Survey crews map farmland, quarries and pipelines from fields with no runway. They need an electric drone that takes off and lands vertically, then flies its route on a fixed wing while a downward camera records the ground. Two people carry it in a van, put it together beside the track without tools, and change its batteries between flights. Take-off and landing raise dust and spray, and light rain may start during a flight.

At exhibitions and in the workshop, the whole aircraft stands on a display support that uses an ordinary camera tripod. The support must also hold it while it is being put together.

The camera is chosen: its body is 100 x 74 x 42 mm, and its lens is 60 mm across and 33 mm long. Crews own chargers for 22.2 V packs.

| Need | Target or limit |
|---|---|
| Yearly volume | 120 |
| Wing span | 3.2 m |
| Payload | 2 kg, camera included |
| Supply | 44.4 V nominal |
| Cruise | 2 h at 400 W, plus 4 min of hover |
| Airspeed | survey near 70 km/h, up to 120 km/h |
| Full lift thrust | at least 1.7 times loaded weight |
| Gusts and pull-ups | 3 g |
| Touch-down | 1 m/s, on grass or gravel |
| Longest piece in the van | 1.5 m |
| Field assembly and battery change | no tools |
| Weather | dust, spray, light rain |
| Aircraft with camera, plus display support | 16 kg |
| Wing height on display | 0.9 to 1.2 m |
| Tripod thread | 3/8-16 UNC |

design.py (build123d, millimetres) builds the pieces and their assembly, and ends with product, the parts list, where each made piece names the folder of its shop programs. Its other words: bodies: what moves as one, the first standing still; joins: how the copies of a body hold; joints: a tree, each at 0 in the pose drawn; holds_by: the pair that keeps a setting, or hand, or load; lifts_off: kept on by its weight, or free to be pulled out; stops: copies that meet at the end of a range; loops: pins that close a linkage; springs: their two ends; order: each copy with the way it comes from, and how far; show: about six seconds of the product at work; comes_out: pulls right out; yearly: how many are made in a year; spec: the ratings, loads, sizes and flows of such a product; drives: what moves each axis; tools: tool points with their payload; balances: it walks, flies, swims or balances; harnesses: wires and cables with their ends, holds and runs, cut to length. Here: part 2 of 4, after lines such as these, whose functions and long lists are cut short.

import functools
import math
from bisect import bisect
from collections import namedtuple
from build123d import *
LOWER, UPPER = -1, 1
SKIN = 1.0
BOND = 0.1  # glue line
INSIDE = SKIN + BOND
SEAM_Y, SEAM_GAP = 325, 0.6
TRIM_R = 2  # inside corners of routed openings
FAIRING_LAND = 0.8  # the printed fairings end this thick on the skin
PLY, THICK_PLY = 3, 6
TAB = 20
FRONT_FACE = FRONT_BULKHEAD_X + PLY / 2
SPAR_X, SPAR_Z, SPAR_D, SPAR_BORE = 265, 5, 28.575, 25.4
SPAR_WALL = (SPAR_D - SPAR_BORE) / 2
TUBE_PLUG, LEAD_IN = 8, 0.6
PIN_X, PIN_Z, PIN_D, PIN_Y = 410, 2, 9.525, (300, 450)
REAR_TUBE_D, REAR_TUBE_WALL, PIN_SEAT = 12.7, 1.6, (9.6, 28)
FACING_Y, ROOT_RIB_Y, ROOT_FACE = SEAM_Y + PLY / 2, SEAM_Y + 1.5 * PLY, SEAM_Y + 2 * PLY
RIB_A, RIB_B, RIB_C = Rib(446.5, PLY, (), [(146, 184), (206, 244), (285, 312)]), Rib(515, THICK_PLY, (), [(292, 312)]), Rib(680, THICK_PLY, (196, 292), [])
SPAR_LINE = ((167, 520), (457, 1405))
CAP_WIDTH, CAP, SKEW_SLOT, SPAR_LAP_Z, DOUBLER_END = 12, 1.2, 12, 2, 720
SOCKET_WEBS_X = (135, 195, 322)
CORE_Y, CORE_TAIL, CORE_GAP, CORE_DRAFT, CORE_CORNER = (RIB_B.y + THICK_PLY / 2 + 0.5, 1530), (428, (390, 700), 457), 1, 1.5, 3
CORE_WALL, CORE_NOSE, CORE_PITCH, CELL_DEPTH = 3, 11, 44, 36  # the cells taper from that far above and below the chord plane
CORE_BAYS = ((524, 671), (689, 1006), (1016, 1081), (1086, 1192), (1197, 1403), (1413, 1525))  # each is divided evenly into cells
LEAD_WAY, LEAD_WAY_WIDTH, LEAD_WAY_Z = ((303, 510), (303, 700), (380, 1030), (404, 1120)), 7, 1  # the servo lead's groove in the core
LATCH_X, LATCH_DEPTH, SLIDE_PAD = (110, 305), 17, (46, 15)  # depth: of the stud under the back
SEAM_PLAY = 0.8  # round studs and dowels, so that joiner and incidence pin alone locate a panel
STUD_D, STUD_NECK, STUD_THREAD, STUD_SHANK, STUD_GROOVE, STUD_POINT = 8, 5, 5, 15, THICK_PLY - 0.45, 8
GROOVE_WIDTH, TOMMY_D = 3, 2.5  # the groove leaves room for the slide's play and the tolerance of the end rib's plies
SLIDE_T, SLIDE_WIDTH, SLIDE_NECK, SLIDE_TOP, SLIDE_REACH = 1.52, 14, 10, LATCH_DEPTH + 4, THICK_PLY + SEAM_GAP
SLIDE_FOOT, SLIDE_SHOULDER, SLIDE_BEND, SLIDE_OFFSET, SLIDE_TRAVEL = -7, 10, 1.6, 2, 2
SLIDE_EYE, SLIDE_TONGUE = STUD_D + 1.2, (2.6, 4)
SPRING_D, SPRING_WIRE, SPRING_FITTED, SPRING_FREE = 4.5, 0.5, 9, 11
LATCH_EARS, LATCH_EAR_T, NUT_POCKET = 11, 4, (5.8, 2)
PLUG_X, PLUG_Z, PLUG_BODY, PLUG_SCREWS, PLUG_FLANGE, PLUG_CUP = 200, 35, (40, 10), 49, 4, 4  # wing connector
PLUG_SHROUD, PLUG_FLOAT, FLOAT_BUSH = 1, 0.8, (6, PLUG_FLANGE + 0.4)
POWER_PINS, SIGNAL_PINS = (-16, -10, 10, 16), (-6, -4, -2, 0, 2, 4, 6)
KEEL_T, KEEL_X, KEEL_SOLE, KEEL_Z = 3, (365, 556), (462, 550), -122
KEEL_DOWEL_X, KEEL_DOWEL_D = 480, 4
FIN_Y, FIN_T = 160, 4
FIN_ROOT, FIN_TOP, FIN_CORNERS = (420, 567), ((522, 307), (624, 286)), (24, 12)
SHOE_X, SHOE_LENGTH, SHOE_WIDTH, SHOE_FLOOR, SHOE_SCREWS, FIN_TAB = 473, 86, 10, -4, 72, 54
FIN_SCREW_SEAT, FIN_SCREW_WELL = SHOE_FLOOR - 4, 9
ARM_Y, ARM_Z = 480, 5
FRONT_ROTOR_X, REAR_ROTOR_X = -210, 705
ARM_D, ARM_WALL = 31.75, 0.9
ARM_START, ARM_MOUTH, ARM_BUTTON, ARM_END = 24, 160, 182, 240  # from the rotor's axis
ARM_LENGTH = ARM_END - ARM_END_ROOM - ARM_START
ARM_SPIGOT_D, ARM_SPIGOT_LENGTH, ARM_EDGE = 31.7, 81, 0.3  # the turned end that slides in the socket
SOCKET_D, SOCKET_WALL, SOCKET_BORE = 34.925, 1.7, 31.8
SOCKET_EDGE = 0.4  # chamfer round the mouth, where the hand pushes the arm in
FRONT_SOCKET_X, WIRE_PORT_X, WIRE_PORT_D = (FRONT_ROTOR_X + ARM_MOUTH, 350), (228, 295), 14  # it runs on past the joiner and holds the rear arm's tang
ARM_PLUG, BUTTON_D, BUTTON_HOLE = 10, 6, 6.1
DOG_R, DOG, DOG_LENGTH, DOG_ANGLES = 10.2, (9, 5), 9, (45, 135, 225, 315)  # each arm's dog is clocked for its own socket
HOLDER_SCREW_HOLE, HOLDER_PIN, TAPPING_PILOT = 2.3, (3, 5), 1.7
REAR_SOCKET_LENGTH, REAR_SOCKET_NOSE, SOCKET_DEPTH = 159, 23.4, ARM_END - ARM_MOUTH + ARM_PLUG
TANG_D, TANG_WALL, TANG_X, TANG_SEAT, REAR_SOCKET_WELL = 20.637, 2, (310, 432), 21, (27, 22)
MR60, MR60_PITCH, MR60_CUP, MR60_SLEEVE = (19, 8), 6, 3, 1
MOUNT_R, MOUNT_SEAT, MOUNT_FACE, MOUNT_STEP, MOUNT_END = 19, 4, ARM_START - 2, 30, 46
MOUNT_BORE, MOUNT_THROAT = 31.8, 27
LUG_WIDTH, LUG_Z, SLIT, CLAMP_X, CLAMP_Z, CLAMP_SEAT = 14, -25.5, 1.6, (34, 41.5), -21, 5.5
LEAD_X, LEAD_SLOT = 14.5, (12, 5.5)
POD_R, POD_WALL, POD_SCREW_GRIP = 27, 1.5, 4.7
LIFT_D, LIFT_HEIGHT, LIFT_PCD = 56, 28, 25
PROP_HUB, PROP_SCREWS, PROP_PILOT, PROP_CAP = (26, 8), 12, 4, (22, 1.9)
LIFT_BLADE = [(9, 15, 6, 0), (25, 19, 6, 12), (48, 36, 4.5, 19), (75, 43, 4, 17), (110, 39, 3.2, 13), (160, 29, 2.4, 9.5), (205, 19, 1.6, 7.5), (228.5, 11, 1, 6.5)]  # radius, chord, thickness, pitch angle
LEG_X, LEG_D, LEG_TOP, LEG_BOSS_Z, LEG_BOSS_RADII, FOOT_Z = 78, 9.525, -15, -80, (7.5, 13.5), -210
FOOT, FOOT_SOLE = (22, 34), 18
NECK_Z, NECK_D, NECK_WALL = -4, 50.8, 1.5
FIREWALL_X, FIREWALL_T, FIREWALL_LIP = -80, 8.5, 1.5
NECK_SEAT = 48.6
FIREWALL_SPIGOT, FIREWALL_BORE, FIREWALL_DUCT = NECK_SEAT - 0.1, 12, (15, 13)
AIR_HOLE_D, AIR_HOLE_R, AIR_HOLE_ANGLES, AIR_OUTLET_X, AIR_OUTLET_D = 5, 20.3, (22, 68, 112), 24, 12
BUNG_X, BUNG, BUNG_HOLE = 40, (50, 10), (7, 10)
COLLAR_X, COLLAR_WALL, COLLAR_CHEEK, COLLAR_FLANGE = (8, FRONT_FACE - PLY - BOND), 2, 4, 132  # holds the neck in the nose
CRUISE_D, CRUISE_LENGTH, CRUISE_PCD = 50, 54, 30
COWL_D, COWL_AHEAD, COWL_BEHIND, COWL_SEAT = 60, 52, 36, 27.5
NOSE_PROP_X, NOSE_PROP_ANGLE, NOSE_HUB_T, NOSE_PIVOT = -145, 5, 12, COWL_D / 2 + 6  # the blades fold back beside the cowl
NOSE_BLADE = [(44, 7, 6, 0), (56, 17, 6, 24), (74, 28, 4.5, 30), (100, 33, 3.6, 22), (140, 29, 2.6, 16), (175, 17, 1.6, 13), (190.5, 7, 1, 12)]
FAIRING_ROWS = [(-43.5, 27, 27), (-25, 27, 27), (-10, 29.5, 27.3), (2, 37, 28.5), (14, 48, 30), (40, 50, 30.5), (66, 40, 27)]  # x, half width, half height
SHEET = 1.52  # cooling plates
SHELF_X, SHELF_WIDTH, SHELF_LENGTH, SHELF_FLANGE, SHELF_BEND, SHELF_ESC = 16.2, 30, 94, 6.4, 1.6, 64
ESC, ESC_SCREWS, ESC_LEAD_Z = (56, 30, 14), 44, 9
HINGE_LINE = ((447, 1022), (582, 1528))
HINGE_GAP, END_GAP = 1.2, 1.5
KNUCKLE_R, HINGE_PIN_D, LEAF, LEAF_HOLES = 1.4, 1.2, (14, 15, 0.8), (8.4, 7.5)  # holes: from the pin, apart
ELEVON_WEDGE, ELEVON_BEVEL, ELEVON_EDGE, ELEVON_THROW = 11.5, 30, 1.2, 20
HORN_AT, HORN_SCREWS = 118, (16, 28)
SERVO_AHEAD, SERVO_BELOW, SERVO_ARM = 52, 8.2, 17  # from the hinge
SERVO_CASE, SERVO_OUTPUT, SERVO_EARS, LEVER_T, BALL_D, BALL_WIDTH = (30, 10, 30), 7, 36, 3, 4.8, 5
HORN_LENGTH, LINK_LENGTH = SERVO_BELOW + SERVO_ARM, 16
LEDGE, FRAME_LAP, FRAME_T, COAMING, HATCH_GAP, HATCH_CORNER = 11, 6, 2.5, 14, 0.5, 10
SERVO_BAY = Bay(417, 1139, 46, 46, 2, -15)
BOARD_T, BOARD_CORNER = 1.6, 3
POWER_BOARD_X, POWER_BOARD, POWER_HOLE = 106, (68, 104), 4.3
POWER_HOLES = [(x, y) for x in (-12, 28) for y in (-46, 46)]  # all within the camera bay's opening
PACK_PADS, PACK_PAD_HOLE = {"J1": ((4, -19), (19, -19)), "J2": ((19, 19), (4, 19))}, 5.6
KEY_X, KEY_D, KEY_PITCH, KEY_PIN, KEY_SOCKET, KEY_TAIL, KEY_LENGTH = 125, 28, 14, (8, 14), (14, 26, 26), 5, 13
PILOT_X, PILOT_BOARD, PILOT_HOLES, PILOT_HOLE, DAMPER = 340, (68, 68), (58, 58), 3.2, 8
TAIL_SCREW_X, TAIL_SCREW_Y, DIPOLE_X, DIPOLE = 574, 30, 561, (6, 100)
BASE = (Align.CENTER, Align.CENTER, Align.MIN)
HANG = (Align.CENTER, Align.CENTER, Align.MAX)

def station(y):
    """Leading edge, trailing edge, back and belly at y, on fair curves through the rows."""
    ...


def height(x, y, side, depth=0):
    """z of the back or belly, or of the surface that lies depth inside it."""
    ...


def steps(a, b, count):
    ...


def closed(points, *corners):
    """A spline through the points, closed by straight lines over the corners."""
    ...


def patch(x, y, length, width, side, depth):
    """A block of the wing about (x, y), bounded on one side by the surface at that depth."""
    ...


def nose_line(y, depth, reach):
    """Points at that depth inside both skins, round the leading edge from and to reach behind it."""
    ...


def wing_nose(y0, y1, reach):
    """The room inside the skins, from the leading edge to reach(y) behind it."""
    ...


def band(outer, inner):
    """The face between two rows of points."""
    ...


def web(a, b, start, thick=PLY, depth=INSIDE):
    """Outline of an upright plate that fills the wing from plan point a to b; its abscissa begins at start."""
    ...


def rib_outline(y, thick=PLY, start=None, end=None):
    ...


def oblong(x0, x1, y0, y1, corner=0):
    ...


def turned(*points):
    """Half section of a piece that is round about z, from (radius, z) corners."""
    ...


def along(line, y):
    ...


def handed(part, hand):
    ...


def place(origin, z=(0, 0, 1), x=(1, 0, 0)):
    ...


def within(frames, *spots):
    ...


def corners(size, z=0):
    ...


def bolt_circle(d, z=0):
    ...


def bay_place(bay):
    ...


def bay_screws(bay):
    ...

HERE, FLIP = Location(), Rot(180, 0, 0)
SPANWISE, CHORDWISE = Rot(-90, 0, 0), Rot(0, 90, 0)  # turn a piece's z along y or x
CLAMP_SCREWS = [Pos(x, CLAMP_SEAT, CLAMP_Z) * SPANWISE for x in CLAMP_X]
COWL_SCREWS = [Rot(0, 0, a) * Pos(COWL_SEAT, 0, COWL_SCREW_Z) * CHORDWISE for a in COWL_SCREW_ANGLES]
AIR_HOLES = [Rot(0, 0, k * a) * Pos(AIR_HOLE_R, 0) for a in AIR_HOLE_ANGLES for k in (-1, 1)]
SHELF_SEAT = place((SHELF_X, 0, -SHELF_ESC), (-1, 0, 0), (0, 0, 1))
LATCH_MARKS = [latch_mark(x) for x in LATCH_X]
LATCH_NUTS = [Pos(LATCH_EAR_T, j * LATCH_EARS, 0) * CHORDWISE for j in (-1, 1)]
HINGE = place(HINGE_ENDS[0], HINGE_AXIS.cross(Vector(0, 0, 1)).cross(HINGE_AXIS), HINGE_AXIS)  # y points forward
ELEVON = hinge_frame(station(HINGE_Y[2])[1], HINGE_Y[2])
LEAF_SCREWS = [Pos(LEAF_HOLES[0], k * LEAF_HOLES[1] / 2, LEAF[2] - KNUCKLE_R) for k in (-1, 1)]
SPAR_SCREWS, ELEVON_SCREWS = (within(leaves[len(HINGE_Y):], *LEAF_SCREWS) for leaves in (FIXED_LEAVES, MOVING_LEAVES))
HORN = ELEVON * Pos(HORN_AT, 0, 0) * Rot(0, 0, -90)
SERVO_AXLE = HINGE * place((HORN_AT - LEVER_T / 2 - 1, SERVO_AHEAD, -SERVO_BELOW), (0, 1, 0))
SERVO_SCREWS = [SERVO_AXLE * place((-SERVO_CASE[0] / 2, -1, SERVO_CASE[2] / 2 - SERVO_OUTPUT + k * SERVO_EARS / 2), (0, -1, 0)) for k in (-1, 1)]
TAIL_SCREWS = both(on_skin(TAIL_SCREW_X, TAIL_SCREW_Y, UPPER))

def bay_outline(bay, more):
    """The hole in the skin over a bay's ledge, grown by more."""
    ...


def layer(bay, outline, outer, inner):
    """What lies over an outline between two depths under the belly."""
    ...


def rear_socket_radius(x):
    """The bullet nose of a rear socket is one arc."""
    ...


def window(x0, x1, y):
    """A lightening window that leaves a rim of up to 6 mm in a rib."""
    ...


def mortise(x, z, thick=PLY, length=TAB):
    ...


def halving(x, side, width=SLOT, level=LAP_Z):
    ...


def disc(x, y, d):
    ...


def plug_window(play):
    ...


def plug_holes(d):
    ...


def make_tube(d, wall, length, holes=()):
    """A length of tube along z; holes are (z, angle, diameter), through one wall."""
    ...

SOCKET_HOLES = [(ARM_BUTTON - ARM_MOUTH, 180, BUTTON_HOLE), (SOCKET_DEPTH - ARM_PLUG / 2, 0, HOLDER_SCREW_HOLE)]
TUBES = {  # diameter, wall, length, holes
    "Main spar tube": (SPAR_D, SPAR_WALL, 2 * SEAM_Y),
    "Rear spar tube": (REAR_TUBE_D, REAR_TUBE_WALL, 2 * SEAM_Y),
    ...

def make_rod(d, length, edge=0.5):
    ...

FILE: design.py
def make_spring_pin(d, length):
    with BuildPart() as pin:
        add(make_rod(d, length, d / 10))
        Hole(0.3 * d, 2 * length)
    return pin.part


def make_tube_plug():
    """Bonded in a spar tube or sleeve, it stops the joiner."""
    r = SPAR_D / 2 - SPAR_WALL - BOND
    with BuildPart() as plug:
        revolve(turned((2, 0), (r, 0), (r, TUBE_PLUG - 0.6), (r - 0.6, TUBE_PLUG), (r - 2, TUBE_PLUG), (r - 2, 2), (2, 2)), Axis.Z)
    return plug.part


def make_rear_spar_tube():
    with BuildPart() as tube:
        add(make_tube(*TUBES["Rear spar tube"]))
        with Locations((0, 0, 0), (0, 0, 2 * SEAM_Y)):
            Hole(PIN_SEAT[0] / 2, PIN_SEAT[1])
    return tube.part


def make_incidence_pin():
    return make_rod(PIN_D, PIN_Y[1] - PIN_Y[0], LEAD_IN)


def make_joiner():
    with BuildPart() as joiner:
        add(make_tube(*TUBES["Joiner"]))
        chamfer(joiner.edges().filter_by(GeomType.CIRCLE).group_by(SortBy.RADIUS)[-1], LEAD_IN)
    return joiner.part


# ================================================================ panel structure
def make_root_rib(facing=False):
    """The facing doubles the root rib ahead of the keel."""
    y = FACING_Y if facing else ROOT_RIB_Y
    with BuildPart() as rib:
        with BuildSketch(Plane.XZ):
            add(rib_outline(y, end=KEEL_X[0] - 0.5 if facing else 525))
            add([plug_window(0.2), *plug_holes(7 if facing else 3.4), disc(SPAR_X, SPAR_Z, SPAR_D + 0.2), oblong(150, 236, -21, 18, 10)], mode=Mode.SUBTRACT)
            add([mark * disc(0, 0, STUD_THREAD + 0.2) for mark in LATCH_MARKS], mode=Mode.SUBTRACT)
            if not facing:
                add([disc(PIN_X, PIN_Z, PIN_D + 0.2), disc(KEEL_DOWEL_X, 0, KEEL_DOWEL_D + 0.1)], mode=Mode.SUBTRACT)
        extrude(amount=PLY / 2, both=True)
    return rib.part


def hinge_spar_x(y):
    return along(HINGE_LINE, y) - LEAF_HOLES[0] - 0.6


def make_rib(rib):
    y, spar = rib.y, along(SPAR_LINE, rib.y)
    with BuildPart() as plate:
        with BuildSketch(Plane.XZ):
            add(rib_outline(y, rib.thick, *rib.ends))
            add([disc(SPAR_X, SPAR_Z, SPAR_D + 0.2), *(window(x0, x1, y) for x0, x1 in rib.windows)], mode=Mode.SUBTRACT)
            if rib == RIB_A:
                add(disc(PIN_X, PIN_Z, PIN_D + 0.2), mode=Mode.SUBTRACT)
            if rib == RIB_B:
                add(mortise(spar, ARM_Z - TAB / 2, TAB, SKEW_SLOT - 0.2), mode=Mode.SUBTRACT)
            if rib == RIB_C:
                reach = CAP_WIDTH / 2 + 1.4
                add(oblong(spar - reach, spar + reach, -90, 90) - web((spar - reach - 1, y), (spar + reach + 1, y), spar - reach - 1, rib.thick, INSIDE + CAP + 2 * BOND), mode=Mode.SUBTRACT)
                add(halving(spar, LOWER, SKEW_SLOT, SPAR_LAP_Z), mode=Mode.SUBTRACT)
            else:
                with Locations(*((x, ARM_Z) for x in SOCKET_WEBS_X)):
                    Rectangle(THICK_PLY + 0.2, TAB + 0.2, mode=Mode.SUBTRACT)
        extrude(amount=rib.thick / 2, both=True)
    return plate.part


def make_socket_web(x):
    half = ARM_Y - RIB_A.y - RIB_A.thick / 2
    with BuildPart() as plate:
        with BuildSketch(Plane.XZ):
            add(web((x, ARM_Y - half), (x, ARM_Y + half), -half, THICK_PLY))
            add(oblong(-half - RIB_A.thick, half + RIB_B.thick, ARM_Z - TAB / 2, ARM_Z + TAB / 2))
            add(disc(0, ARM_Z, SOCKET_D + 2 * BOND), mode=Mode.SUBTRACT)
        extrude(amount=THICK_PLY / 2, both=True)
    return plate.part


HINGE_SPAR_LINE = [(hinge_spar_x(y), y) for y in (HINGE_LINE[0][1] - 8, HINGE_LINE[1][1] + 8)]


def line_place(line):
    return place((*line[0], 0), x=Vector(line[1]) - Vector(line[0]))


def make_spar_web(end=SPAR_LINE[1][1], aside=0):
    """Lift presses web and doublers up under rib C, and their tenons down in rib B; both ribs pass the load to the joiner's sleeve."""
    frame, way = line_place(SPAR_LINE) * Pos(0, aside), (Vector(SPAR_LINE[1]) - Vector(SPAR_LINE[0])).normalized()

    def reach(y):
        return (y - frame.position.Y) / way.Y

    with BuildPart() as spar:
        with BuildSketch(Plane.XZ):
            add(web(frame.position, frame.position + way * reach(end), 0, depth=INSIDE + CAP + BOND))
            add(oblong(reach(RIB_B.y - RIB_B.thick / 2), 1, ARM_Z - TAB / 2, ARM_Z + TAB / 2))
            add(halving(reach(RIB_C.y), UPPER, RIB_C.thick + 1.5, SPAR_LAP_Z), mode=Mode.SUBTRACT)
        extrude(amount=PLY / 2, both=True)
    return spar.part


DOUBLERS = {"Front": PLY + BOND, "Rear": -PLY - BOND}


def make_spar_doubler(which):
    return make_spar_web(DOUBLER_END, DOUBLERS[which])


def hinge_spar_blank():
    with BuildPart() as spar:
        extrude(Plane.XZ * web(*HINGE_SPAR_LINE, 0, THICK_PLY), THICK_PLY / 2, both=True)
    return spar.part


HINGE_PILOTS = within([line_place(HINGE_SPAR_LINE).inverse()], *SPAR_SCREWS)


def make_hinge_spar(hand):
    with BuildPart() as spar:
        add(hinge_spar_blank())
        with Locations(*HINGE_PILOTS):
            Hole(TAPPING_PILOT / 2, 16)
    return handed(spar.part, hand)


def core_rows():
    """Both ends of each row of cells."""
    walls = [steps(a, b + CORE_WALL, round((b + CORE_WALL - a) / CORE_PITCH)) for a, b in CORE_BAYS]
    return [(a, b - CORE_WALL) for row in walls for a, b in zip(row, row[1:])]


CORE_SLOT, CORE_SLEEVE, CORE_SPAR_END = CAP_WIDTH / 2 + CORE_GAP, SPAR_X + SPAR_D / 2 + CORE_GAP, SPAR_LINE[1][1] + CORE_CORNER
CORE_STEP_Y = HINGE_SPAR_LINE[0][1] - CORE_CORNER
CORE_BACK = [(CORE_TAIL[0], CORE_Y[0]), CORE_TAIL[1], (CORE_TAIL[2], CORE_STEP_Y), *((hinge_spar_x(y) - THICK_PLY / 2 - 0.4, y) for y in (CORE_STEP_Y, CORE_Y[1]))]


def core_plan():
    """It leaves room for spar, sleeve, rib C, servo and hinge spar."""
    (y0, y1), rib = CORE_Y, RIB_C.thick / 2 + CORE_GAP
    with BuildSketch() as plan:
        Polygon((80, y0), *CORE_BACK, (80, y1), align=None)
        Polygon(*((along(SPAR_LINE, y) + k * CORE_SLOT, y) for k, y in ((-1, y0 - 5), (1, y0 - 5), (1, CORE_SPAR_END), (-1, CORE_SPAR_END))), align=None, mode=Mode.SUBTRACT)
        Polygon((SPAR_LINE[0][0], y0 - 5), (CORE_SLEEVE, y0 - 5), (CORE_SLEEVE, RIB_C.y), (along(SPAR_LINE, RIB_C.y), RIB_C.y), align=None, mode=Mode.SUBTRACT)
        add(oblong(RIB_C.ends[0] - CORE_GAP, RIB_C.ends[1] + CORE_GAP, RIB_C.y - rib, RIB_C.y + rib), mode=Mode.SUBTRACT)
        add(bay_place(SERVO_BAY) * oblong(-44, 32, -42, 42), mode=Mode.SUBTRACT)
        fillet(plan.vertices(), CORE_CORNER)
    return plan.sketch


def cell_ends(y):
    """One cell ahead of the spar and two behind it."""
    spar, leg = along(SPAR_LINE, y), 0 if y < RIB_C.y else 1 if y < CORE_STEP_Y else 3
    front, back = (CORE_SLEEVE if y < RIB_C.y else spar + CORE_SLOT) + CORE_WALL, along(CORE_BACK[leg:leg + 2], y) - CORE_WALL
    return [(station(y)[0] + CORE_NOSE, spar + (CORE_SLOT if y > CORE_SPAR_END else -CORE_SLOT - CORE_WALL)), (front, (front + back - CORE_WALL) / 2), ((front + back + CORE_WALL) / 2, back)]


def core_cells():
    cells = [Face(Wire.make_polygon([(inner[0], a), (inner[1], a), (outer[1], b), (outer[0], b)]))
             for a, b in core_rows() for inner, outer in zip(cell_ends(a)[:1 if abs((a + b) / 2 - SERVO_BAY.y) < SERVO_BAY.width else 3], cell_ends(b))]
    return [cell.fillet_2d(CORE_CORNER, cell.vertices()) for cell in cells]


def core_section(y):
    """The room inside the skins: belly, nose and back."""
    points = nose_line(y, INSIDE, 0.9 * (station(y)[1] - station(y)[0]))
    line = Edge.make_spline(points, parameters=list(range(len(points))))
    joints = [0, *(line.param_at_point(points[k]) for k in (13, 15, 17, 19)), 1]
    return Wire([*(line.trim(a, b) for a, b in zip(joints, joints[1:])), Edge.make_line(points[-1], points[0])])


@functools.cache
def right_core():
    y0, y1 = CORE_Y
    with BuildPart() as core:
        extrude(core_plan(), 40, both=True, taper=CORE_DRAFT)
        add(Solid.make_loft([core_section(y) for y in steps(y0 - 2, y1 + 2, 25)]), mode=Mode.INTERSECT)
        rims = [Wire.make_polygon([(x + k * (LEAD_WAY_WIDTH / 2 + z * math.tan(math.radians(CORE_DRAFT))), y, z) for k in (1, -1) for x, y in LEAD_WAY[::k]]) for z in (LEAD_WAY_Z, 40)]
        add(Solid.make_loft(rims, ruled=True), mode=Mode.SUBTRACT)
        pins = [Solid.extrude_taper(Pos(0, 0, -CELL_DEPTH) * cell, (0, 0, CELL_DEPTH), CORE_DRAFT) for cell in core_cells()]
        add([*pins, *(pin.mirror(Plane.XY) for pin in pins)], mode=Mode.SUBTRACT)
    return core.part


def make_wing_core(hand):
    """A lattice of rigid foam: bonded to both skins, it keeps them from buckling and backs the seam of the leading edge."""
    return handed(right_core(), hand)


def make_spar_cap(side, hand):
    """Pultruded carbon strip, as it lies against the skin."""
    sections = []
    for y in steps(SPAR_LINE[0][1], SPAR_LINE[1][1], 20):
        outer, inner = ([Vector(x, y, height(x, y, side, depth)) for x in steps(along(SPAR_LINE, y) - CAP_WIDTH / 2, along(SPAR_LINE, y) + CAP_WIDTH / 2, 2)] for depth in (INSIDE, INSIDE + CAP))
        sections.append(band(outer, inner))
    with BuildPart() as cap:
        loft(sections)
    return handed(cap.part, hand)


# ================================================================ latches, keels and fins
def make_latch_stud():
    r, groove, tip = STUD_D / 2, STUD_GROOVE, STUD_GROOVE + STUD_POINT
    with BuildPart() as stud:
        revolve(turned((0, -STUD_SHANK), (STUD_THREAD / 2 - 0.6, -STUD_SHANK), (STUD_THREAD / 2, 0.6 - STUD_SHANK), (STUD_THREAD / 2, 0), (r, 0), (r, groove), (STUD_NECK / 2, groove),
                       (STUD_NECK / 2, groove + GROOVE_WIDTH), (r, groove + GROOVE_WIDTH), (r, groove + GROOVE_WIDTH + 1), (r / 2, tip), (0, tip)), Axis.Z)
        with Locations(Pos(0, r, groove / 2) * SPANWISE):
            Hole(TOMMY_D / 2, STUD_D + 1)  # a bar holds the stud here while its nut is tightened
    return stud.part


def make_latch_slide():
    """Its spring lifts the eye 1.4 into the stud's groove; with a thumb on the pad, which stands above the back, it clears the head by 0.6 all round."""
    with BuildPart() as slide:
        with BuildSketch(Plane.XZ) as side:
            Polygon((0, SLIDE_SHOULDER), (SLIDE_T, SLIDE_SHOULDER), (SLIDE_T, SLIDE_TOP), (-SLIDE_REACH, SLIDE_TOP), (-SLIDE_REACH, SLIDE_TOP - SLIDE_T), (0, SLIDE_TOP - SLIDE_T), align=None)
            fillet(side.vertices().sort_by_distance((SLIDE_T, SLIDE_TOP))[0], SLIDE_BEND + SLIDE_T)
            fillet(side.vertices().sort_by_distance((0, SLIDE_TOP - SLIDE_T))[0], SLIDE_BEND)
        extrude(amount=SLIDE_NECK / 2, both=True)
        extrude(Plane.YZ * slide_blade(), SLIDE_T)
        with BuildSketch(Plane.XY.offset(SLIDE_TOP)), Locations((-SLIDE_REACH - SLIDE_PAD[1] / 2, 0)):
            add(slide_pad())
        extrude(amount=-SLIDE_T)
    return slide.part


def slide_pad():
    return oblong(-SLIDE_PAD[1] / 2, SLIDE_PAD[1] / 2, -SLIDE_PAD[0] / 2, SLIDE_PAD[0] / 2, 4)


def slide_blade():
    with BuildSketch() as blade:
        add(oblong(-SLIDE_WIDTH / 2, SLIDE_WIDTH / 2, SLIDE_FOOT, SLIDE_SHOULDER))
        add(oblong(-SLIDE_TONGUE[0] / 2, SLIDE_TONGUE[0] / 2, SLIDE_FOOT - SLIDE_TONGUE[1], SLIDE_FOOT))
        add(disc(0, SLIDE_OFFSET, SLIDE_EYE), mode=Mode.SUBTRACT)
    return blade.sketch


def make_latch_housing():
    """Closed toward the pack bay, and bedded in sealant on end rib and shell."""
    floor = SLIDE_FOOT - SPRING_FITTED
    with BuildPart() as housing:
        extrude(Plane.YZ * oblong(-15.5, 15.5, floor - 2.5, LATCH_DEPTH - 1.2, 4), LATCH_EAR_T + NUT_POCKET[1])
        extrude(Plane.YZ * disc(0, 0, STUD_D + 4), STUD_POINT + 1.5)
        with BuildSketch(Plane.YZ.offset(LATCH_EAR_T)), GridLocations(2 * LATCH_EARS, 0, 2, 1):
            RegularPolygon(NUT_POCKET[0] / 2, 6, major_radius=False, rotation=90)
        extrude(amount=NUT_POCKET[1], mode=Mode.SUBTRACT)
        with BuildSketch(Plane.YZ):
            add(oblong(-SLIDE_WIDTH / 2 - 0.2, SLIDE_WIDTH / 2 + 0.2, SLIDE_FOOT - SLIDE_TRAVEL, SLIDE_SHOULDER))
            add(oblong(-SLIDE_NECK / 2 - 0.2, SLIDE_NECK / 2 + 0.2, 0, SLIDE_TOP))
        extrude(amount=SLIDE_T + 0.3, mode=Mode.SUBTRACT)
        extrude(Plane.YZ * oblong(-2.6, 2.6, floor, SLIDE_FOOT + 0.2), SLIDE_T / 2 + SPRING_D / 2 + 0.3, mode=Mode.SUBTRACT)
        with Locations(CHORDWISE):
            Hole((STUD_D + SEAM_PLAY) / 2, STUD_POINT + 0.2)
        with Locations(*LATCH_NUTS):
            Hole(1.7, LATCH_EAR_T)
    return housing.part


def make_keel():
    x0, x1 = KEEL_X
    back = [(x, height(x, FACING_Y, UPPER) + 0.5) for x in steps(x1, x0, 6)]
    with BuildPart() as keel:
        with BuildSketch(Plane.XZ) as outline:
            add(Face(closed(back, (x0, -22), (425, -30), (KEEL_SOLE[0], KEEL_Z), (KEEL_SOLE[1], KEEL_Z))))
            fillet(outline.vertices().group_by(Axis.Y)[0], 10)
            fillet(outline.vertices().sort_by_distance((425, -30))[0], 30)
            add([disc(PIN_X, PIN_Z, 9.6), disc(KEEL_DOWEL_X, 0, KEEL_DOWEL_D + 0.1)], mode=Mode.SUBTRACT)
        extrude(amount=KEEL_T / 2, both=True)
    return keel.part


def make_fin():
    root = [(x, height(x, FIN_Y - FIN_T / 2, UPPER) + 0.3) for x in steps(*FIN_ROOT, 6)]
    with BuildPart() as fin:
        with BuildSketch(Plane.XZ) as outline:
            add(Face(closed(root, *FIN_TOP[::-1])))
            for corner, radius in zip(FIN_TOP, FIN_CORNERS):
                fillet(outline.vertices().sort_by_distance(corner)[0], radius)
            add(oblong(SHOE_X - FIN_TAB / 2, SHOE_X + FIN_TAB / 2, SHOE_FLOOR + 2, 60))
            fillet([v for v in outline.vertices() if abs(v.X - SHOE_X) < FIN_TAB / 2 + 1 and v.Y > 0], TRIM_R)
        extrude(amount=FIN_T / 2, both=True)
    return fin.part


def make_fin_shoe():
    reach = SHOE_LENGTH / 2 + 1
    with BuildPart() as shoe:
        with BuildSketch(Plane.XY.offset(SHOE_FLOOR)):
            RectangleRounded(SHOE_LENGTH, SHOE_WIDTH, 3)
        extrude(amount=50)
        chamfer(shoe.edges().group_by(Axis.Z)[0], 0.6)
        extrude(Plane.XZ * web((SHOE_X - reach, FIN_Y), (SHOE_X + reach, FIN_Y), -reach, SHOE_WIDTH, 0), SHOE_WIDTH, both=True, mode=Mode.INTERSECT)
        with Locations((0, 0, SHOE_FLOOR + 2)):
            Box(FIN_TAB + 2 * TRIM_R, FIN_T + 2 * BOND, 50, align=BASE, mode=Mode.SUBTRACT)
        with Locations((0, 0, SHOE_FLOOR)), GridLocations(SHOE_SCREWS, 0, 2, 1):
            Hole(2.5, 8)
    return shoe.part


def make_fin_socket(hand):
    length, width = SHOE_LENGTH + 6, SHOE_WIDTH + 5
    with BuildPart() as socket:
        with BuildSketch(), Locations((SHOE_X, FIN_Y)):
            RectangleRounded(length, width, 5)
            with GridLocations(SHOE_SCREWS / 3, 0, 3, 1):
                Rectangle(2.5, 40)  # buttresses
        extrude(amount=60, both=True)
        for side in (UPPER, LOWER):
            add(patch(SHOE_X, FIN_Y, length + 10, 50, side, INSIDE), mode=Mode.INTERSECT)
        with BuildSketch(Plane.XY.offset(SHOE_FLOOR)), Locations((SHOE_X, FIN_Y)):
            RectangleRounded(SHOE_LENGTH + 0.4, SHOE_WIDTH + 0.4, 3.2)
        extrude(amount=60, mode=Mode.SUBTRACT)
        with Locations((SHOE_X, FIN_Y, FIN_SCREW_SEAT)), GridLocations(SHOE_SCREWS, 0, 2, 1):
            Hole(2.25, 5)
            Cylinder(FIN_SCREW_WELL / 2, 30, align=HANG, mode=Mode.SUBTRACT)
    return handed(socket.part, hand)


def make_aerial_carrier():
    with BuildPart() as carrier:
        extrude(oblong(DIPOLE_X - 7, TAIL_SCREW_X + 7, -TAIL_SCREW_Y - 8, TAIL_SCREW_Y + 8, 4), 20, both=True)
        for side in (UPPER, LOWER):
            add(patch(TAIL_SCREW_X - 6, 0, 40, 90, side, SKIN + BOND / 2), mode=Mode.INTERSECT)
        with Locations(Pos(DIPOLE_X, 0, 0) * SPANWISE):
            Hole(DIPOLE[0] / 2 + BOND, DIPOLE[1])
        with Locations(*TAIL_SCREWS):
            Hole(1.15, 10.5)
    return carrier.part


# ================================================================ arms
def make_arm():
    """Along z from the motor's end."""
    r, shoulder = ARM_SPIGOT_D / 2, ARM_LENGTH - ARM_SPIGOT_LENGTH
    with BuildPart() as arm:
        add(make_tube(*TUBES["Arm"]))
        revolve(turned((r, shoulder), (ARM_D, shoulder), (ARM_D, ARM_LENGTH), (r, ARM_LENGTH)), Axis.Z, mode=Mode.SUBTRACT)
        chamfer(arm.faces().sort_by(Axis.Z)[-1].outer_wire().edges(), ARM_EDGE)
    return arm.part


def make_front_socket():
    """Along z from its mouth. The two rotors' moments meet in it, and the joiner's sleeve, which crosses it, takes their lift."""
    bore = SOCKET_BORE / 2
    with BuildPart() as socket:
        add(make_tube(*TUBES["Front socket"]))
        chamfer(socket.faces().sort_by(Axis.Z)[0].outer_wire().edges(), SOCKET_EDGE)
        revolve(turned((0, 0), (bore + 0.5, 0), (bore, 0.5), (bore, SOCKET_DEPTH), (0, SOCKET_DEPTH)), Axis.Z, mode=Mode.SUBTRACT)
    return socket.part


def make_rear_socket():
    """Along z from its mouth."""
    r, bore, tang, mouth = SOCKET_D / 2, SOCKET_BORE / 2, TANG_SEAT / 2, REAR_ROTOR_X - ARM_MOUTH
    middle, well, floor = (SOCKET_DEPTH + REAR_SOCKET_LENGTH) / 2, REAR_SOCKET_WELL[0] / 2, SOCKET_DEPTH + REAR_SOCKET_WELL[1]
    with BuildPart() as socket:
        with BuildSketch(Plane.XZ):
            with BuildLine():
                ThreePointArc((r, SOCKET_DEPTH), (rear_socket_radius(mouth - middle), middle), (REAR_SOCKET_NOSE / 2, REAR_SOCKET_LENGTH))
                Polyline((REAR_SOCKET_NOSE / 2, REAR_SOCKET_LENGTH), (tang, REAR_SOCKET_LENGTH), (tang, floor), (well, floor), (well, SOCKET_DEPTH),
                         (bore, SOCKET_DEPTH), (bore, 0.5), (bore + 0.5, 0), (r - SOCKET_EDGE, 0), (r, SOCKET_EDGE), (r, SOCKET_DEPTH))
            make_face()
        revolve(axis=Axis.Z)
        for z, angle, d in SOCKET_HOLES:
            with Locations(Rot(0, 0, angle) * Pos(r, 0, z) * CHORDWISE):
                Hole(d / 2, 4)
    return socket.part


def make_tang_bush():
    outside = SOCKET_D - 2 * SOCKET_WALL - 2 * BOND
    return make_tube(outside, (outside - TANG_D) / 2 - BOND, FRONT_SOCKET_X[1] - TANG_X[0])


def flare(rows, y, z):
    return Solid.make_loft([Wire([Edge.make_ellipse(wide + 0.01, high, Plane((x, y, z), (0, 1, 0), (1, 0, 0)))]) for x, wide, high in rows])


def leading_edge(y, width, more):
    """The front of the wing about y, grown by more."""
    sections = []
    for v in steps(y - width / 2, y + width / 2, 4):
        nose = station(v)[0]
        points = [(nose + 110 * t * t - more, v, height(nose + 110 * t * t, v, UPPER if t > 0 else LOWER) + more * math.tanh(20 * t)) for t in steps(-1, 1, 32)]
        sections.append(closed(points))
    return Solid.make_loft(sections)


def seated_flare(rows, y, z, width):
    """A flare that is glued on the leading edge. Its rim is a land, square to the skin, and nowhere a feather edge."""
    with BuildPart() as blend:
        add(flare(rows, y, z))
        add(leading_edge(y, width, BOND + FAIRING_LAND), mode=Mode.SUBTRACT)
        thicken(blend.faces().sort_by_distance((station(y)[0], y, 0))[0], 2 * FAIRING_LAND)
        add(leading_edge(y, width, BOND), mode=Mode.SUBTRACT)
    return blend.part


def make_socket_fairing(hand):
    """Blends the front sleeve into the leading edge, and carries the leg."""
    r = SOCKET_D / 2 + 1.1
    with BuildPart() as fairing:
        add(seated_flare([(56, r, r), (70, r + 1, r + 0.3), (84, r + 6, r + 1), (98, r + 12, r + 2), (114, r + 10, r + 2), (130, r + 2, r)], ARM_Y, ARM_Z, 90))
        with Locations((LEG_X, ARM_Y, LEG_BOSS_Z)):
            Cone(*LEG_BOSS_RADII, -LEG_BOSS_Z - 3, align=BASE)
        with Locations(Pos(LEG_X, ARM_Y, ARM_Z) * CHORDWISE):
            Hole(SOCKET_D / 2 + BOND, 80)
        with Locations((LEG_X, ARM_Y, LEG_TOP)):
            Cylinder(LEG_D / 2 + BOND, -LEG_BOSS_Z, align=HANG, mode=Mode.SUBTRACT)
    return handed(fairing.part, hand)


def make_leg():
    return make_rod(LEG_D, LEG_TOP - FOOT_Z - FOOT_SOLE, 0)


def plug_holder(bore, room, pilot):
    """A pilot hole for each of the dog's four places; pilot: diameter, depth."""
    with BuildPart() as holder:
        Cylinder(bore / 2 - BOND, ARM_PLUG, align=BASE)
        chamfer(holder.edges().filter_by(GeomType.CIRCLE), 0.3)
        with BuildSketch():
            RectangleRounded(MR60[1] + 2 * room, MR60[0] + 2 * room, 2 + room)
        extrude(amount=ARM_PLUG, mode=Mode.SUBTRACT)
        with Locations(*(Rot(0, 0, angle) * Pos(bore / 2, 0, ARM_PLUG / 2) * CHORDWISE for angle in DOG_ANGLES)):
            Hole(pilot[0] / 2, pilot[1])
    return holder.part

def make_arm_plug_holder():
    """Its pin is punched on inward to free it."""
    with BuildPart() as holder:
        add(plug_holder(ARM_D - 2 * ARM_WALL, BOND, (HOLDER_PIN[0] - 0.05, HOLDER_PIN[1] + 0.3)))
        with BuildSketch(), Locations((DOG_R, 0)):
            SlotOverall(*DOG, rotation=90)
        extrude(amount=ARM_PLUG, mode=Mode.SUBTRACT)
    return holder.part


def make_socket_plug_holder():
    """Its dog enters before the contacts, keeps the arm from rolling, and stops a wrong arm short of its button hole."""
    with BuildPart() as holder:
        add(plug_holder(SOCKET_BORE, MR60_SLEEVE, (TAPPING_PILOT, 5.5)))
        with BuildSketch(), Locations((DOG_R, 0)):
            SlotOverall(DOG[0] - 0.2, DOG[1] - 0.2, rotation=90)
        extrude(amount=-DOG_LENGTH)
        chamfer(holder.edges().group_by(Axis.Z)[0], 1)
    return holder.part


def make_connector_sleeve():
    """The socket's connector floats in it."""
    with BuildPart() as sleeve:
        with BuildSketch():
            RectangleRounded(MR60[1] + 2 * MR60_SLEEVE, MR60[0] + 2 * MR60_SLEEVE, 2 + MR60_SLEEVE)
            RectangleRounded(MR60[1], MR60[0], 2, mode=Mode.SUBTRACT)
        extrude(amount=ARM_PLUG)
    return sleeve.part


def collar_outline():
    """A ring that runs out along its tangents into the clamp's lug."""
    angle = math.atan2(LUG_Z, LUG_WIDTH / 2) + math.acos(MOUNT_R / math.hypot(LUG_Z, LUG_WIDTH / 2))
    y, z = MOUNT_R * math.cos(angle), MOUNT_R * math.sin(angle)
    with BuildSketch() as collar:
        Circle(MOUNT_R)
        Polygon((-y, z), (-LUG_WIDTH / 2, LUG_Z), (LUG_WIDTH / 2, LUG_Z), (y, z), align=None)
    return collar.face()


def make_motor_mount(rise):
    """A split collar on the arm, and a seat for the motor's base: 4 x M3 on a 25 mm circle."""
    with BuildPart() as mount:
        extrude(Plane.YZ.offset(MOUNT_FACE) * collar_outline(), MOUNT_END - MOUNT_FACE)
        extrude(Plane.YZ.offset(MOUNT_FACE) * oblong(-MOUNT_R, MOUNT_R, 0, rise), MOUNT_STEP - MOUNT_FACE)
        with BuildSketch(Plane.XY.offset(rise)):
            Circle(MOUNT_R)
            add(oblong(0, MOUNT_FACE, -MOUNT_R, MOUNT_R))
            Circle(1.5, mode=Mode.SUBTRACT)
            with Locations(*bolt_circle(LIFT_PCD)):
                Circle(1.7, mode=Mode.SUBTRACT)
            with Locations((LEAD_X, 0)):
                SlotOverall(*LEAD_SLOT, rotation=90, mode=Mode.SUBTRACT)
        extrude(amount=-MOUNT_SEAT)
        with Locations(Pos(MOUNT_END, 0, 0) * CHORDWISE):
            CounterBoreHole(MOUNT_THROAT / 2, MOUNT_BORE / 2, MOUNT_END - ARM_START, MOUNT_END - MOUNT_FACE)
        with Locations((MOUNT_STEP, 0, 0)):
            Box(40, SLIT, 30, align=HANG, mode=Mode.SUBTRACT)
        with Locations(*CLAMP_SCREWS):
            CounterBoreHole(1.5, 1.7, CLAMP_SEAT, MOUNT_R)
            Cylinder(3, MOUNT_R, align=BASE, mode=Mode.SUBTRACT)
    return mount.part


def pod(rise, bottom, corner, wall):
    """The cover's outside or, with wall, its inside."""
    r, neck = POD_R - wall, MOUNT_R + 0.3 + POD_WALL - wall
    with BuildPart() as body:
        with Locations((0, 0, rise + wall)):
            Cylinder(r, rise - bottom, align=HANG, rotation=(0, 0, 170))
        fillet(body.edges().group_by(Axis.Z)[0], corner - wall)
        with BuildSketch(Plane.YZ.offset(8)):
            Circle(neck)
            add(oblong(-neck, neck, 0, rise + wall))
            add(oblong(-neck, neck, rise + wall, 90), mode=Mode.SUBTRACT)
        extrude(amount=MOUNT_STEP - 8 + wall)
    return body.part


def make_mount_cover(rise, bottom, corner):
    with BuildPart() as cover:
        add(pod(rise, bottom, corner, 0))
        add(pod(rise, bottom, corner, POD_WALL), mode=Mode.SUBTRACT)
        with Locations((0, 0, rise - MOUNT_SEAT)):
            Cylinder(4.8, rise - MOUNT_SEAT - bottom - 1, align=HANG)
        with Locations(Pos(0, 0, bottom) * FLIP):
            CounterBoreHole(1.7, 3.3, rise - MOUNT_SEAT - POD_SCREW_GRIP - bottom, rise - bottom)
        extrude(Plane.YZ.offset(MOUNT_FACE - 0.3) * oblong(-14, 14, -40, 0), 20, mode=Mode.SUBTRACT)
    return cover.part


def make_prop_cap():
    with BuildPart() as cap:
        with BuildSketch():
            Circle(PROP_CAP[0] / 2)
            Circle(PROP_PILOT / 2, mode=Mode.SUBTRACT)
            with GridLocations(PROP_SCREWS, 0, 2, 1):
                Circle(1.7, mode=Mode.SUBTRACT)
        extrude(amount=PROP_CAP[1])
    return cap.part


# ================================================================ nose
def make_neck():
    with BuildPart() as neck:
        add(make_tube(*TUBES["Neck"]))
        revolve(turned((0, 0), (NECK_SEAT / 2 + 0.3, 0), (NECK_SEAT / 2, 0.3), (NECK_SEAT / 2, FIREWALL_T), (0, FIREWALL_T)), Axis.Z, mode=Mode.SUBTRACT)
    return neck.part


def make_neck_collar():
    """Bonded round the neck, by its cheeks to both shells, and by its flange to the front bulkhead."""
    (x0, x1), bore = COLLAR_X, NECK_D / 2 + BOND
    with BuildPart() as collar:
        with BuildSketch(Plane.YZ.offset(x0)), Locations((0, NECK_Z)):
            Circle(bore + COLLAR_WALL)
            Rectangle(COLLAR_WALL, 80, align=(Align.CENTER, Align.MIN))
            with GridLocations(2 * bore + COLLAR_CHEEK - 1, 0, 2, 1):
                Rectangle(COLLAR_CHEEK, 160)
        extrude(amount=x1 - x0)
        with BuildSketch(Plane.YZ.offset(x1)), Locations((0, NECK_Z)):
            RectangleRounded(COLLAR_FLANGE, 44, 10)
        extrude(amount=-COLLAR_WALL)
        add(wing_nose(-COLLAR_FLANGE / 2 - 2, COLLAR_FLANGE / 2 + 2, lambda y: FRONT_FACE), mode=Mode.INTERSECT)
        with BuildSketch(Plane.YZ), Locations((0, NECK_Z)):
            Circle(bore)
            Rectangle(38, 80, align=(Align.CENTER, Align.MAX))  # open underneath, where the neck lies in the belly
        extrude(amount=FRONT_FACE, mode=Mode.SUBTRACT)
    return collar.part


def make_firewall():
    """The motor's base sits on z = 0: 4 x M4 on a 30 mm circle."""
    r = FIREWALL_SPIGOT / 2
    with BuildPart() as firewall:
        revolve(turned((FIREWALL_BORE / 2, 0), (NECK_D / 2, 0), (NECK_D / 2, -FIREWALL_LIP), (r, -FIREWALL_LIP), (r, 0.5 - FIREWALL_T), (r - 0.5, -FIREWALL_T), (FIREWALL_BORE / 2, -FIREWALL_T)), Axis.Z)
        with Locations(*bolt_circle(CRUISE_PCD)):
            Hole(2.25)
        with Locations((-FIREWALL_DUCT[0], 0)):
            Hole(FIREWALL_DUCT[1] / 2)
        with Locations(*AIR_HOLES):
            Hole(AIR_HOLE_D / 2)  # ram air passes the cruise controller and leaves under the neck
        with Locations(*COWL_SCREWS):
            Hole(1.5, COWL_SEAT - r + 7)
            Hole(1.25, COWL_SEAT - 4)
    return firewall.part


def make_cowl():
    r, neck = COWL_D / 2, NECK_D / 2 + 0.2
    with BuildPart() as cowl:
        revolve(turned((neck, -COWL_BEHIND), (neck + 1.6, -COWL_BEHIND), (r, 14 - COWL_BEHIND), (r, COWL_AHEAD - 5), (r - 1.5, COWL_AHEAD), (r - 3, COWL_AHEAD),
                       (r - 1.5, COWL_AHEAD - 5), (r - 1.5, 1), (neck, -1), (neck, -10), (r - 1.5, -12), (r - 1.5, 14 - COWL_BEHIND)), Axis.Z)
        with Locations(*COWL_SCREWS):
            Cylinder(3.2, 5, align=BASE, mode=Mode.SUBTRACT)
            Hole(1.7, 5)
        with Locations(*(Rot(0, 0, a) * Pos(r, 0, 12) * CHORDWISE for a in (150, 180, 210))):  # air leaves underneath
            Box(16, 6, 8, mode=Mode.SUBTRACT)
    return cowl.part


def make_neck_fairing():
    with BuildPart() as fairing:
        add(seated_flare(FAIRING_ROWS, 0, NECK_Z, 140))
        with Locations(Pos(0, 0, NECK_Z) * CHORDWISE):
            Hole(NECK_D / 2 + BOND, 90)
        with Locations((AIR_OUTLET_X, 0, NECK_Z - NECK_D / 2)):
            Hole(AIR_OUTLET_D / 2, 10)
    return fairing.part


def make_neck_bung():
    """Foam, pushed into the neck round the cruise controller's leads: it keeps the cooling air and rain out of the bays."""
    with BuildPart() as bung:
        Cylinder(BUNG[0] / 2, BUNG[1], align=BASE)
        with Locations((-BUNG_HOLE[0], 0)):
            Hole(BUNG_HOLE[1] / 2)
    return bung.part


def make_nose_shelf():
    """Cooling plate of the cruise controller, held by two of the motor's screws."""
    out = SHELF_X + SHEET
    with BuildPart() as shelf:
        with BuildSketch(Plane.XZ) as side:
            Polygon((SHELF_FLANGE, 0), (SHELF_FLANGE, -SHEET), (SHELF_X, -SHEET), (SHELF_X, -SHELF_LENGTH), (out, -SHELF_LENGTH), (out, 0), align=None)
            fillet(side.vertices().sort_by_distance((out, 0))[0], SHELF_BEND + SHEET)
            fillet(side.vertices().sort_by_distance((SHELF_X, -SHEET))[0], SHELF_BEND)
        extrude(amount=SHELF_WIDTH / 2, both=True)
        with Locations(*bolt_circle(CRUISE_PCD)[:2]):
            Hole(2.25, SHEET)
        with Locations(SHELF_SEAT), GridLocations(ESC_SCREWS, 0, 2, 1):
            Hole(1.7, SHEET)
    return shelf.part


# ================================================================ elevons
def elevon_plan():
    """Corners in the elevon's frame: nose inboard, nose outboard, tail outboard, tail inboard."""
    ends = (HINGE_LINE[0][1] + END_GAP, HINGE_LINE[1][1] - END_GAP)
    plan = [*((along(HINGE_LINE, y) + HINGE_GAP / 2, y) for y in ends), *((station(y)[1], y) for y in ends[::-1])]
    spots = [(ELEVON.inverse() * Pos(x, y, height(x, y, UPPER))).position for x, y in plan]
    return [Vector(p.X, -HINGE_GAP / 2 if k < 2 else p.Y, -KNUCKLE_R) for k, p in enumerate(spots)]


def elevon_underside():
    _, _, outer, inner = elevon_plan()
    edge = Axis(inner - Vector(0, 0, ELEVON_EDGE), outer - inner)
    return Plane(edge.position, edge.direction, Vector(0, 0, 1).rotate(Axis((0, 0, 0), edge.direction), -ELEVON_WEDGE))


def elevon_nose():
    return Plane(Pos(0, -HINGE_GAP / 2, -KNUCKLE_R - 0.6) * Rot(90 - ELEVON_BEVEL, 0, 0))


def make_elevon(hand):
    with BuildPart() as elevon:
        extrude(Face(Wire.make_polygon(elevon_plan())), 14, dir=(0, 0, -1))
        split(bisect_by=elevon_underside())
        split(bisect_by=elevon_nose())
        with Locations(*((HORN_AT, -v) for v in HORN_SCREWS)):
            Hole(1.2, 20)
        with Locations(*within([ELEVON.inverse()], *ELEVON_SCREWS)):
            Hole(TAPPING_PILOT / 2, 20)
    return handed(elevon.part, hand)


def make_horn():
    eye = (HORN.inverse() * HINGE * Pos(HORN_AT, 0, -HORN_LENGTH)).position
    seat = [(v, elevon_underside().intersect(Axis((HORN_AT, -v, 0), (0, 0, 1))).Z) for v in (HORN_SCREWS[0] - 7, HORN_SCREWS[1] + 5)]
    with BuildPart() as horn:
        with BuildSketch(Plane.XZ):
            Polygon(seat[1], seat[0], (seat[0][0], -16.5), (seat[1][0], -16.5), align=None)
        extrude(amount=3, both=True)
        with BuildSketch(Plane.XZ):
            Polygon((seat[0][0], -13), (eye.X - 2.4, eye.Z + 2.4), (eye.X + 1, eye.Z - 3.3), (seat[1][0] - 4, -16.5), align=None)
            add(disc(eye.X, eye.Z, 7))
            add(disc(eye.X, eye.Z, 2.1), mode=Mode.SUBTRACT)
        extrude(amount=LEVER_T / 2, both=True)
        with Locations(*((v, 0) for v in HORN_SCREWS)):
            Hole(0.85, 15.2)
    return horn.part


def make_servo_cover(hand):
    with BuildPart() as cover:
        with Locations(*within(SERVO_SCREWS, Pos(0, 0, -2))):
            Cylinder(2.8, 12, align=HANG)
        with Locations(SERVO_AXLE * place((-SERVO_CASE[0] / 2, SERVO_CASE[1] / 2, SERVO_CASE[2] / 2 - SERVO_OUTPUT), (0, -1, 0))):
            Box(SERVO_CASE[0] - 4, SERVO_CASE[2] - 4, 8, align=HANG)  # bed for the servo
        add(patch(SERVO_BAY.x, SERVO_BAY.y, 70, 70, LOWER, SKIN / 2), mode=Mode.INTERSECT)
        add(layer(SERVO_BAY, bay_outline(SERVO_BAY, -HATCH_GAP), 0, SKIN))
        with Locations(*bay_screws(SERVO_BAY)):
            Hole(1.7, 3)
        with Locations(*SERVO_SCREWS):
            Hole(0.85, 7.2)
        with BuildSketch(HINGE * Pos(HORN_AT, SERVO_AHEAD, 0)):
            RectangleRounded(LEVER_T + 2, 22, 2)
        extrude(amount=-30, mode=Mode.SUBTRACT)
    return handed(cover.part, hand)


# ================================================================ boards
def make_board(size, holes, hole):
    with BuildPart() as board:
        with BuildSketch():
            RectangleRounded(*size, BOARD_CORNER)
            with Locations(*holes):
                Circle(hole / 2, mode=Mode.SUBTRACT)
        extrude(amount=BOARD_T)
    return board.part


KEY_PADS = [(KEY_X - POWER_BOARD_X, k * KEY_PITCH / 2) for k in (-1, 1)]


def make_power_board():
    with BuildPart() as board:
        add(make_board(POWER_BOARD, POWER_HOLES, POWER_HOLE))
        with Locations(*PACK_PADS["J1"], *PACK_PADS["J2"]):
            Hole(PACK_PAD_HOLE / 2)
        with Locations(*KEY_PADS):
            Hole(KEY_TAIL / 2 + BOND)
    return board.part


def make_autopilot_board():
    return make_board(PILOT_BOARD, corners(PILOT_HOLES), PILOT_HOLE)


# ================================================================ bought drives
Motor = namedtuple("Motor", "d length pcd thread shaft bearing teeth")
LIFT_MOTOR = Motor(LIFT_D, LIFT_HEIGHT, LIFT_PCD, 3, 6, 15, 18)
CRUISE_MOTOR = Motor(CRUISE_D, CRUISE_LENGTH, CRUISE_PCD, 4, 8, 16, 12)
BEARING_WIDTH = 5


def bearing_seats(motor):
    return Pos(0, 0, 1), Pos(0, 0, motor.length - 6.5 - BEARING_WIDTH)


def make_motor_base(motor):
    r, seat, top = motor.d / 2 - 0.5, motor.bearing / 2, motor.length - 6.5
    with BuildPart() as base:
        revolve(turned((seat, 0), (MOUNT_R, 0), (r, 3), (r, 6), (seat + 2, 6), (seat + 2, top), (seat, top), (seat, top - BEARING_WIDTH),
                       (seat - 1, top - BEARING_WIDTH), (seat - 1, 1 + BEARING_WIDTH), (seat, 1 + BEARING_WIDTH)), Axis.Z)
        with Locations(*bolt_circle(motor.pcd)):
            Hole(motor.thread / 2, 6)
    return base.part


def make_motor_winding(motor):
    hub, r = motor.bearing / 2 + 2, motor.d / 2 - 3.5
    with BuildPart() as winding:
        with BuildSketch(Plane.XY.offset(7.5)):
            Circle(r)
            Circle(hub, mode=Mode.SUBTRACT)
            with PolarLocations(r, motor.teeth):
                Rectangle(2 * (r - hub - 5), 1.6, mode=Mode.SUBTRACT)
        extrude(amount=motor.length - 14)
    return winding.part


def motor_bell(motor):
    r, top = motor.d / 2, motor.length
    with BuildPart() as bell:
        revolve(turned((0, 0.3), (motor.shaft / 2 + 1, 0.3), (motor.shaft / 2 + 1, 1), (motor.shaft / 2, 1), (motor.shaft / 2, top - 6.5), (motor.shaft / 2 + 1, top - 6.5), (motor.shaft / 2 + 1, top - 6),
                       (10, top - 6), (12, top - 3), (r - 3, top - 5), (r - 3, 7), (r, 7), (r, top - 4), (r - 1.5, top - 2.5), (12, top), (0, top)), Axis.Z)
        with BuildSketch(Plane.XY.offset(top)), PolarLocations(r / 2 + 4.5, 6, 30):
            SlotOverall(r / 2, r - 17, rotation=90)
        extrude(amount=-5.5, mode=Mode.SUBTRACT)
    return bell.part


def make_lift_bell():
    with BuildPart() as bell:
        add(motor_bell(LIFT_MOTOR))
        with Locations((0, 0, LIFT_HEIGHT)):
            Cylinder(PROP_PILOT / 2, 6, align=BASE)
            with GridLocations(PROP_SCREWS, 0, 2, 1):
                Hole(1.5, 5.5)
    return bell.part


def shaft_flat(play=0):
    return disc(0, 0, CRUISE_MOTOR.shaft + play) - oblong(3.3 + play / 2, 9, -9, 9)


def make_cruise_bell():
    seat = FIREWALL_X - NOSE_PROP_X - NOSE_HUB_T / 2
    with BuildPart() as bell:
        add(motor_bell(CRUISE_MOTOR))
        revolve(turned((0, CRUISE_LENGTH), (9, CRUISE_LENGTH), (9, seat), (3, seat), (3, seat + 23), (0, seat + 23)), Axis.Z)
        extrude(Pos(0, 0, seat) * shaft_flat(), NOSE_HUB_T - 1)
    return bell.part


def make_bearing_ring(motor, outer):
    race = (motor.shaft + motor.bearing) / 2
    return make_tube(motor.bearing, (motor.bearing - race) / 2 - 0.03, BEARING_WIDTH) if outer else make_tube(race, (race - motor.shaft) / 2, BEARING_WIDTH)


def blade(rows):
    """A blade along x that turns anticlockwise about z and pulls along z."""
    sections = []
    for r, chord, thick, pitch in rows:
        points = [(chord * u, thick * v) for u, v in ((-0.55, 0.04), (-0.2, 0.42), (0.2, 0.55), (0.41, 0.27), (0.45, 0), (0.41, -0.22), (0.2, -0.4), (-0.2, -0.25), (-0.55, -0.04))]
        sections.append(Pos(r, 0, 0) * Rot(pitch, 0, 0) * closed([(0, u, v) for u, v in points]))
    return Solid.make_loft(sections)


def make_lift_propeller(hand):
    """The right-handed one turns anticlockwise, seen from above."""
    with BuildPart() as propeller:
        Cylinder(PROP_HUB[0] / 2, PROP_HUB[1], align=BASE, rotation=(0, 0, 90))
        with Locations((0, 0, PROP_HUB[1] / 2)), PolarLocations(0, 2):
            add(blade(LIFT_BLADE))
        Hole(PROP_PILOT / 2 + 0.02, 12)
        with GridLocations(PROP_SCREWS, 0, 2, 1):
            Hole(1.6, 12)
    return handed(propeller.part, hand)


def make_nose_hub():
    with BuildPart() as hub:
        with BuildSketch(Plane.XZ):
            SlotCenterToCenter(2 * NOSE_PIVOT, NOSE_HUB_T)
            with GridLocations(2 * NOSE_PIVOT, 0, 2, 1):
                Circle(1.55, mode=Mode.SUBTRACT)
        extrude(amount=7, both=True)
        with GridLocations(2 * NOSE_PIVOT + 4, 0, 2, 1):
            Box(16, 8, 20, mode=Mode.SUBTRACT)
        extrude(shaft_flat(0.06), 10, both=True, mode=Mode.SUBTRACT)
    return hub.part


def make_nose_blade():
    with BuildPart() as part:
        with BuildSketch(Plane.XZ):
            add(oblong(NOSE_PIVOT - 4.5, NOSE_BLADE[0][0] + 4, -4.5, 4.5, 3))
            add(disc(NOSE_PIVOT, 0, 3.1), mode=Mode.SUBTRACT)
        extrude(amount=4, both=True)
        add(blade(NOSE_BLADE))
    return part.part


def make_case(size, corner=2):
    with BuildPart() as case:
        Box(*size, align=BASE)
        fillet(case.edges().filter_by(Axis.Z), corner)
        chamfer(case.edges().group_by(Axis.Z)[-1], 0.6)
    return case.part


def make_motor_controller():
    with BuildPart() as esc:
        add(make_case(ESC))
        with Locations((0, 0, ESC[2])), GridLocations(0, 4, 1, 6):
            Box(ESC[0] - 12, 2, 4, mode=Mode.SUBTRACT)
        with GridLocations(ESC_SCREWS, 0, 2, 1):
            Hole(1.5, 6)
    return esc.part


def make_servo():
    """The output points along x from the origin; the case lies flat across y."""
    middle = SERVO_CASE[2] / 2 - SERVO_OUTPUT
    with BuildPart() as servo:
        with BuildSketch(Plane.XZ), Locations((-SERVO_CASE[0] / 2, middle)):
            RectangleRounded(SERVO_CASE[0], SERVO_CASE[2], 2)
        extrude(amount=SERVO_CASE[1] / 2, both=True)
        with BuildSketch(Plane.XZ), Locations((-SERVO_CASE[0] / 2, middle)):
            SlotCenterToCenter(SERVO_EARS, 6, rotation=90)
            with GridLocations(0, SERVO_EARS, 1, 2):
                Circle(1.2, mode=Mode.SUBTRACT)
        extrude(amount=1, both=True)
        with Locations(CHORDWISE):
            Hole(2.53, 8)
    return servo.part


def make_servo_arm():
    with BuildPart() as arm:
        with BuildSketch(Plane.YZ.offset(1)):
            SlotCenterPoint((0, -SERVO_ARM / 2), (0, 0), 5.5)
            Circle(4)
            add(disc(0, -SERVO_ARM, 2), mode=Mode.SUBTRACT)
        extrude(amount=LEVER_T)
        extrude(Plane.YZ.offset(1) * disc(0, 0, 5), -8.9)
    return arm.part


def make_ball():
    with BuildPart() as ball:
        Sphere(BALL_D / 2)
        Cylinder(1.6, BALL_WIDTH)
        Hole(1.02)
    return ball.part


def make_ball_link():
    with BuildPart() as link:
        Cylinder(3.5, 2.6, rotation=(0, 0, 180))
        extrude(oblong(0, 6, -1.8, 1.8), 1.2, both=True)
        extrude(Plane.YZ.offset(4.5) * disc(0, 0, 4.6), LINK_LENGTH - 4.5)
        Sphere(BALL_D / 2 + 0.03, mode=Mode.SUBTRACT)
        extrude(Plane.YZ.offset(6) * disc(0, 0, 2.5), LINK_LENGTH, mode=Mode.SUBTRACT)
    return link.part


def make_hinge_leaf(fixed):
    """The pin lies along y and belongs to the fixed leaf."""
    length, width, thick = LEAF
    with BuildPart() as leaf:
        with BuildSketch(Plane.XZ):
            Circle(KNUCKLE_R - 0.1)
            add(oblong(0, length, -KNUCKLE_R, thick - KNUCKLE_R))
        extrude(amount=width / 2, both=True)
        with GridLocations(0, 0 if fixed else 2 * width / 3, 1, 1 if fixed else 2):
            Box(2 * KNUCKLE_R + 1.2, width / 3 + 0.1, 5, mode=Mode.SUBTRACT)
        with Locations(SPANWISE):
            Cylinder(HINGE_PIN_D / 2 + (0 if fixed else 0.04), width, mode=Mode.ADD if fixed else Mode.SUBTRACT)
        with Locations(*LEAF_SCREWS):
            Hole(1.2, 3)
    return leaf.part


# ================================================================ bought equipment
def make_wing_connector(plug):
    """Four power and seven signal contacts. The plug's shroud centres the floating receptacle before the pins touch, and seals on it. The flange bears on z = 0."""
    contacts = [*((x, 4) for x in POWER_PINS), *((x, 1) for x in SIGNAL_PINS)]
    nose = [size - 2 * PLUG_SHROUD for size in PLUG_BODY]
    with BuildPart() as connector:
        with BuildSketch():
            RectangleRounded(PLUG_SCREWS + 11, PLUG_BODY[1] + 3, 2)
            with GridLocations(PLUG_SCREWS, 0, 2, 1):
                Circle(1.5 if plug else FLOAT_BUSH[0] / 2, mode=Mode.SUBTRACT)
        extrude(amount=PLUG_FLANGE)
        extrude([disc(x, 0, d) for x, d in contacts], PLUG_FLANGE + PLUG_CUP)
        if plug:
            with BuildSketch():
                RectangleRounded(*PLUG_BODY, 2)
            extrude(amount=0.4 - 2 * THICK_PLY)
            with BuildSketch(Plane.XY.offset(-THICK_PLY)):
                RectangleRounded(*nose, 1.5)
            extrude(amount=-THICK_PLY, mode=Mode.SUBTRACT)
            extrude([disc(x, 0, d) for x, d in contacts], -THICK_PLY - 4.4)
        else:
            with BuildSketch():
                RectangleRounded(nose[0] - 0.1, nose[1] - 0.1, 1.5)
            extrude(amount=0.2 - THICK_PLY)
            chamfer(connector.edges().group_by(Axis.Z)[0], PLUG_FLOAT)
            extrude([Pos(0, 0, -THICK_PLY) * disc(x, 0, d + 0.04) for x, d in contacts], 5, mode=Mode.SUBTRACT)
    return connector.part


def make_arm_connector(plug):
    """MR60: the mating face lies on z = 0, the solder cups point along z."""
    with BuildPart() as connector:
        with BuildSketch():
            RectangleRounded(MR60[1], MR60[0], 2)
        extrude(amount=ARM_PLUG)
        with GridLocations(0, MR60_PITCH, 1, 3):
            Cylinder(2, ARM_PLUG + MR60_CUP, align=BASE)
            Cylinder(1.75, 14 if plug else 15, mode=Mode.ADD if plug else Mode.SUBTRACT)
    return connector.part


def make_snap_button():
    width, thick, length, stand = 8, 0.5, 42, 3.2
    seat = math.sqrt((ARM_D - 2 * ARM_WALL) ** 2 - width ** 2) / 2 - 0.05
    z, flat = seat - thick / 2, BUTTON_D / 2 + 2
    with BuildPart() as clip:
        with BuildSketch(Plane.XZ):
            with BuildLine():
                FilletPolyline((flat, z), (-flat, z), (flat - length, 2.4), (flat - length, -2.4), (-flat, -z), (flat, -z), radius=1.8)
            trace(line_width=thick)
        extrude(amount=width / 2, both=True)
        with Locations((0, 0, seat)):
            Cylinder(BUTTON_D / 2, ARM_D / 2 + stand - seat, align=BASE)
        fillet(clip.faces().sort_by(Axis.Z)[-1].edges(), 0.4 * BUTTON_D)
    return clip.part
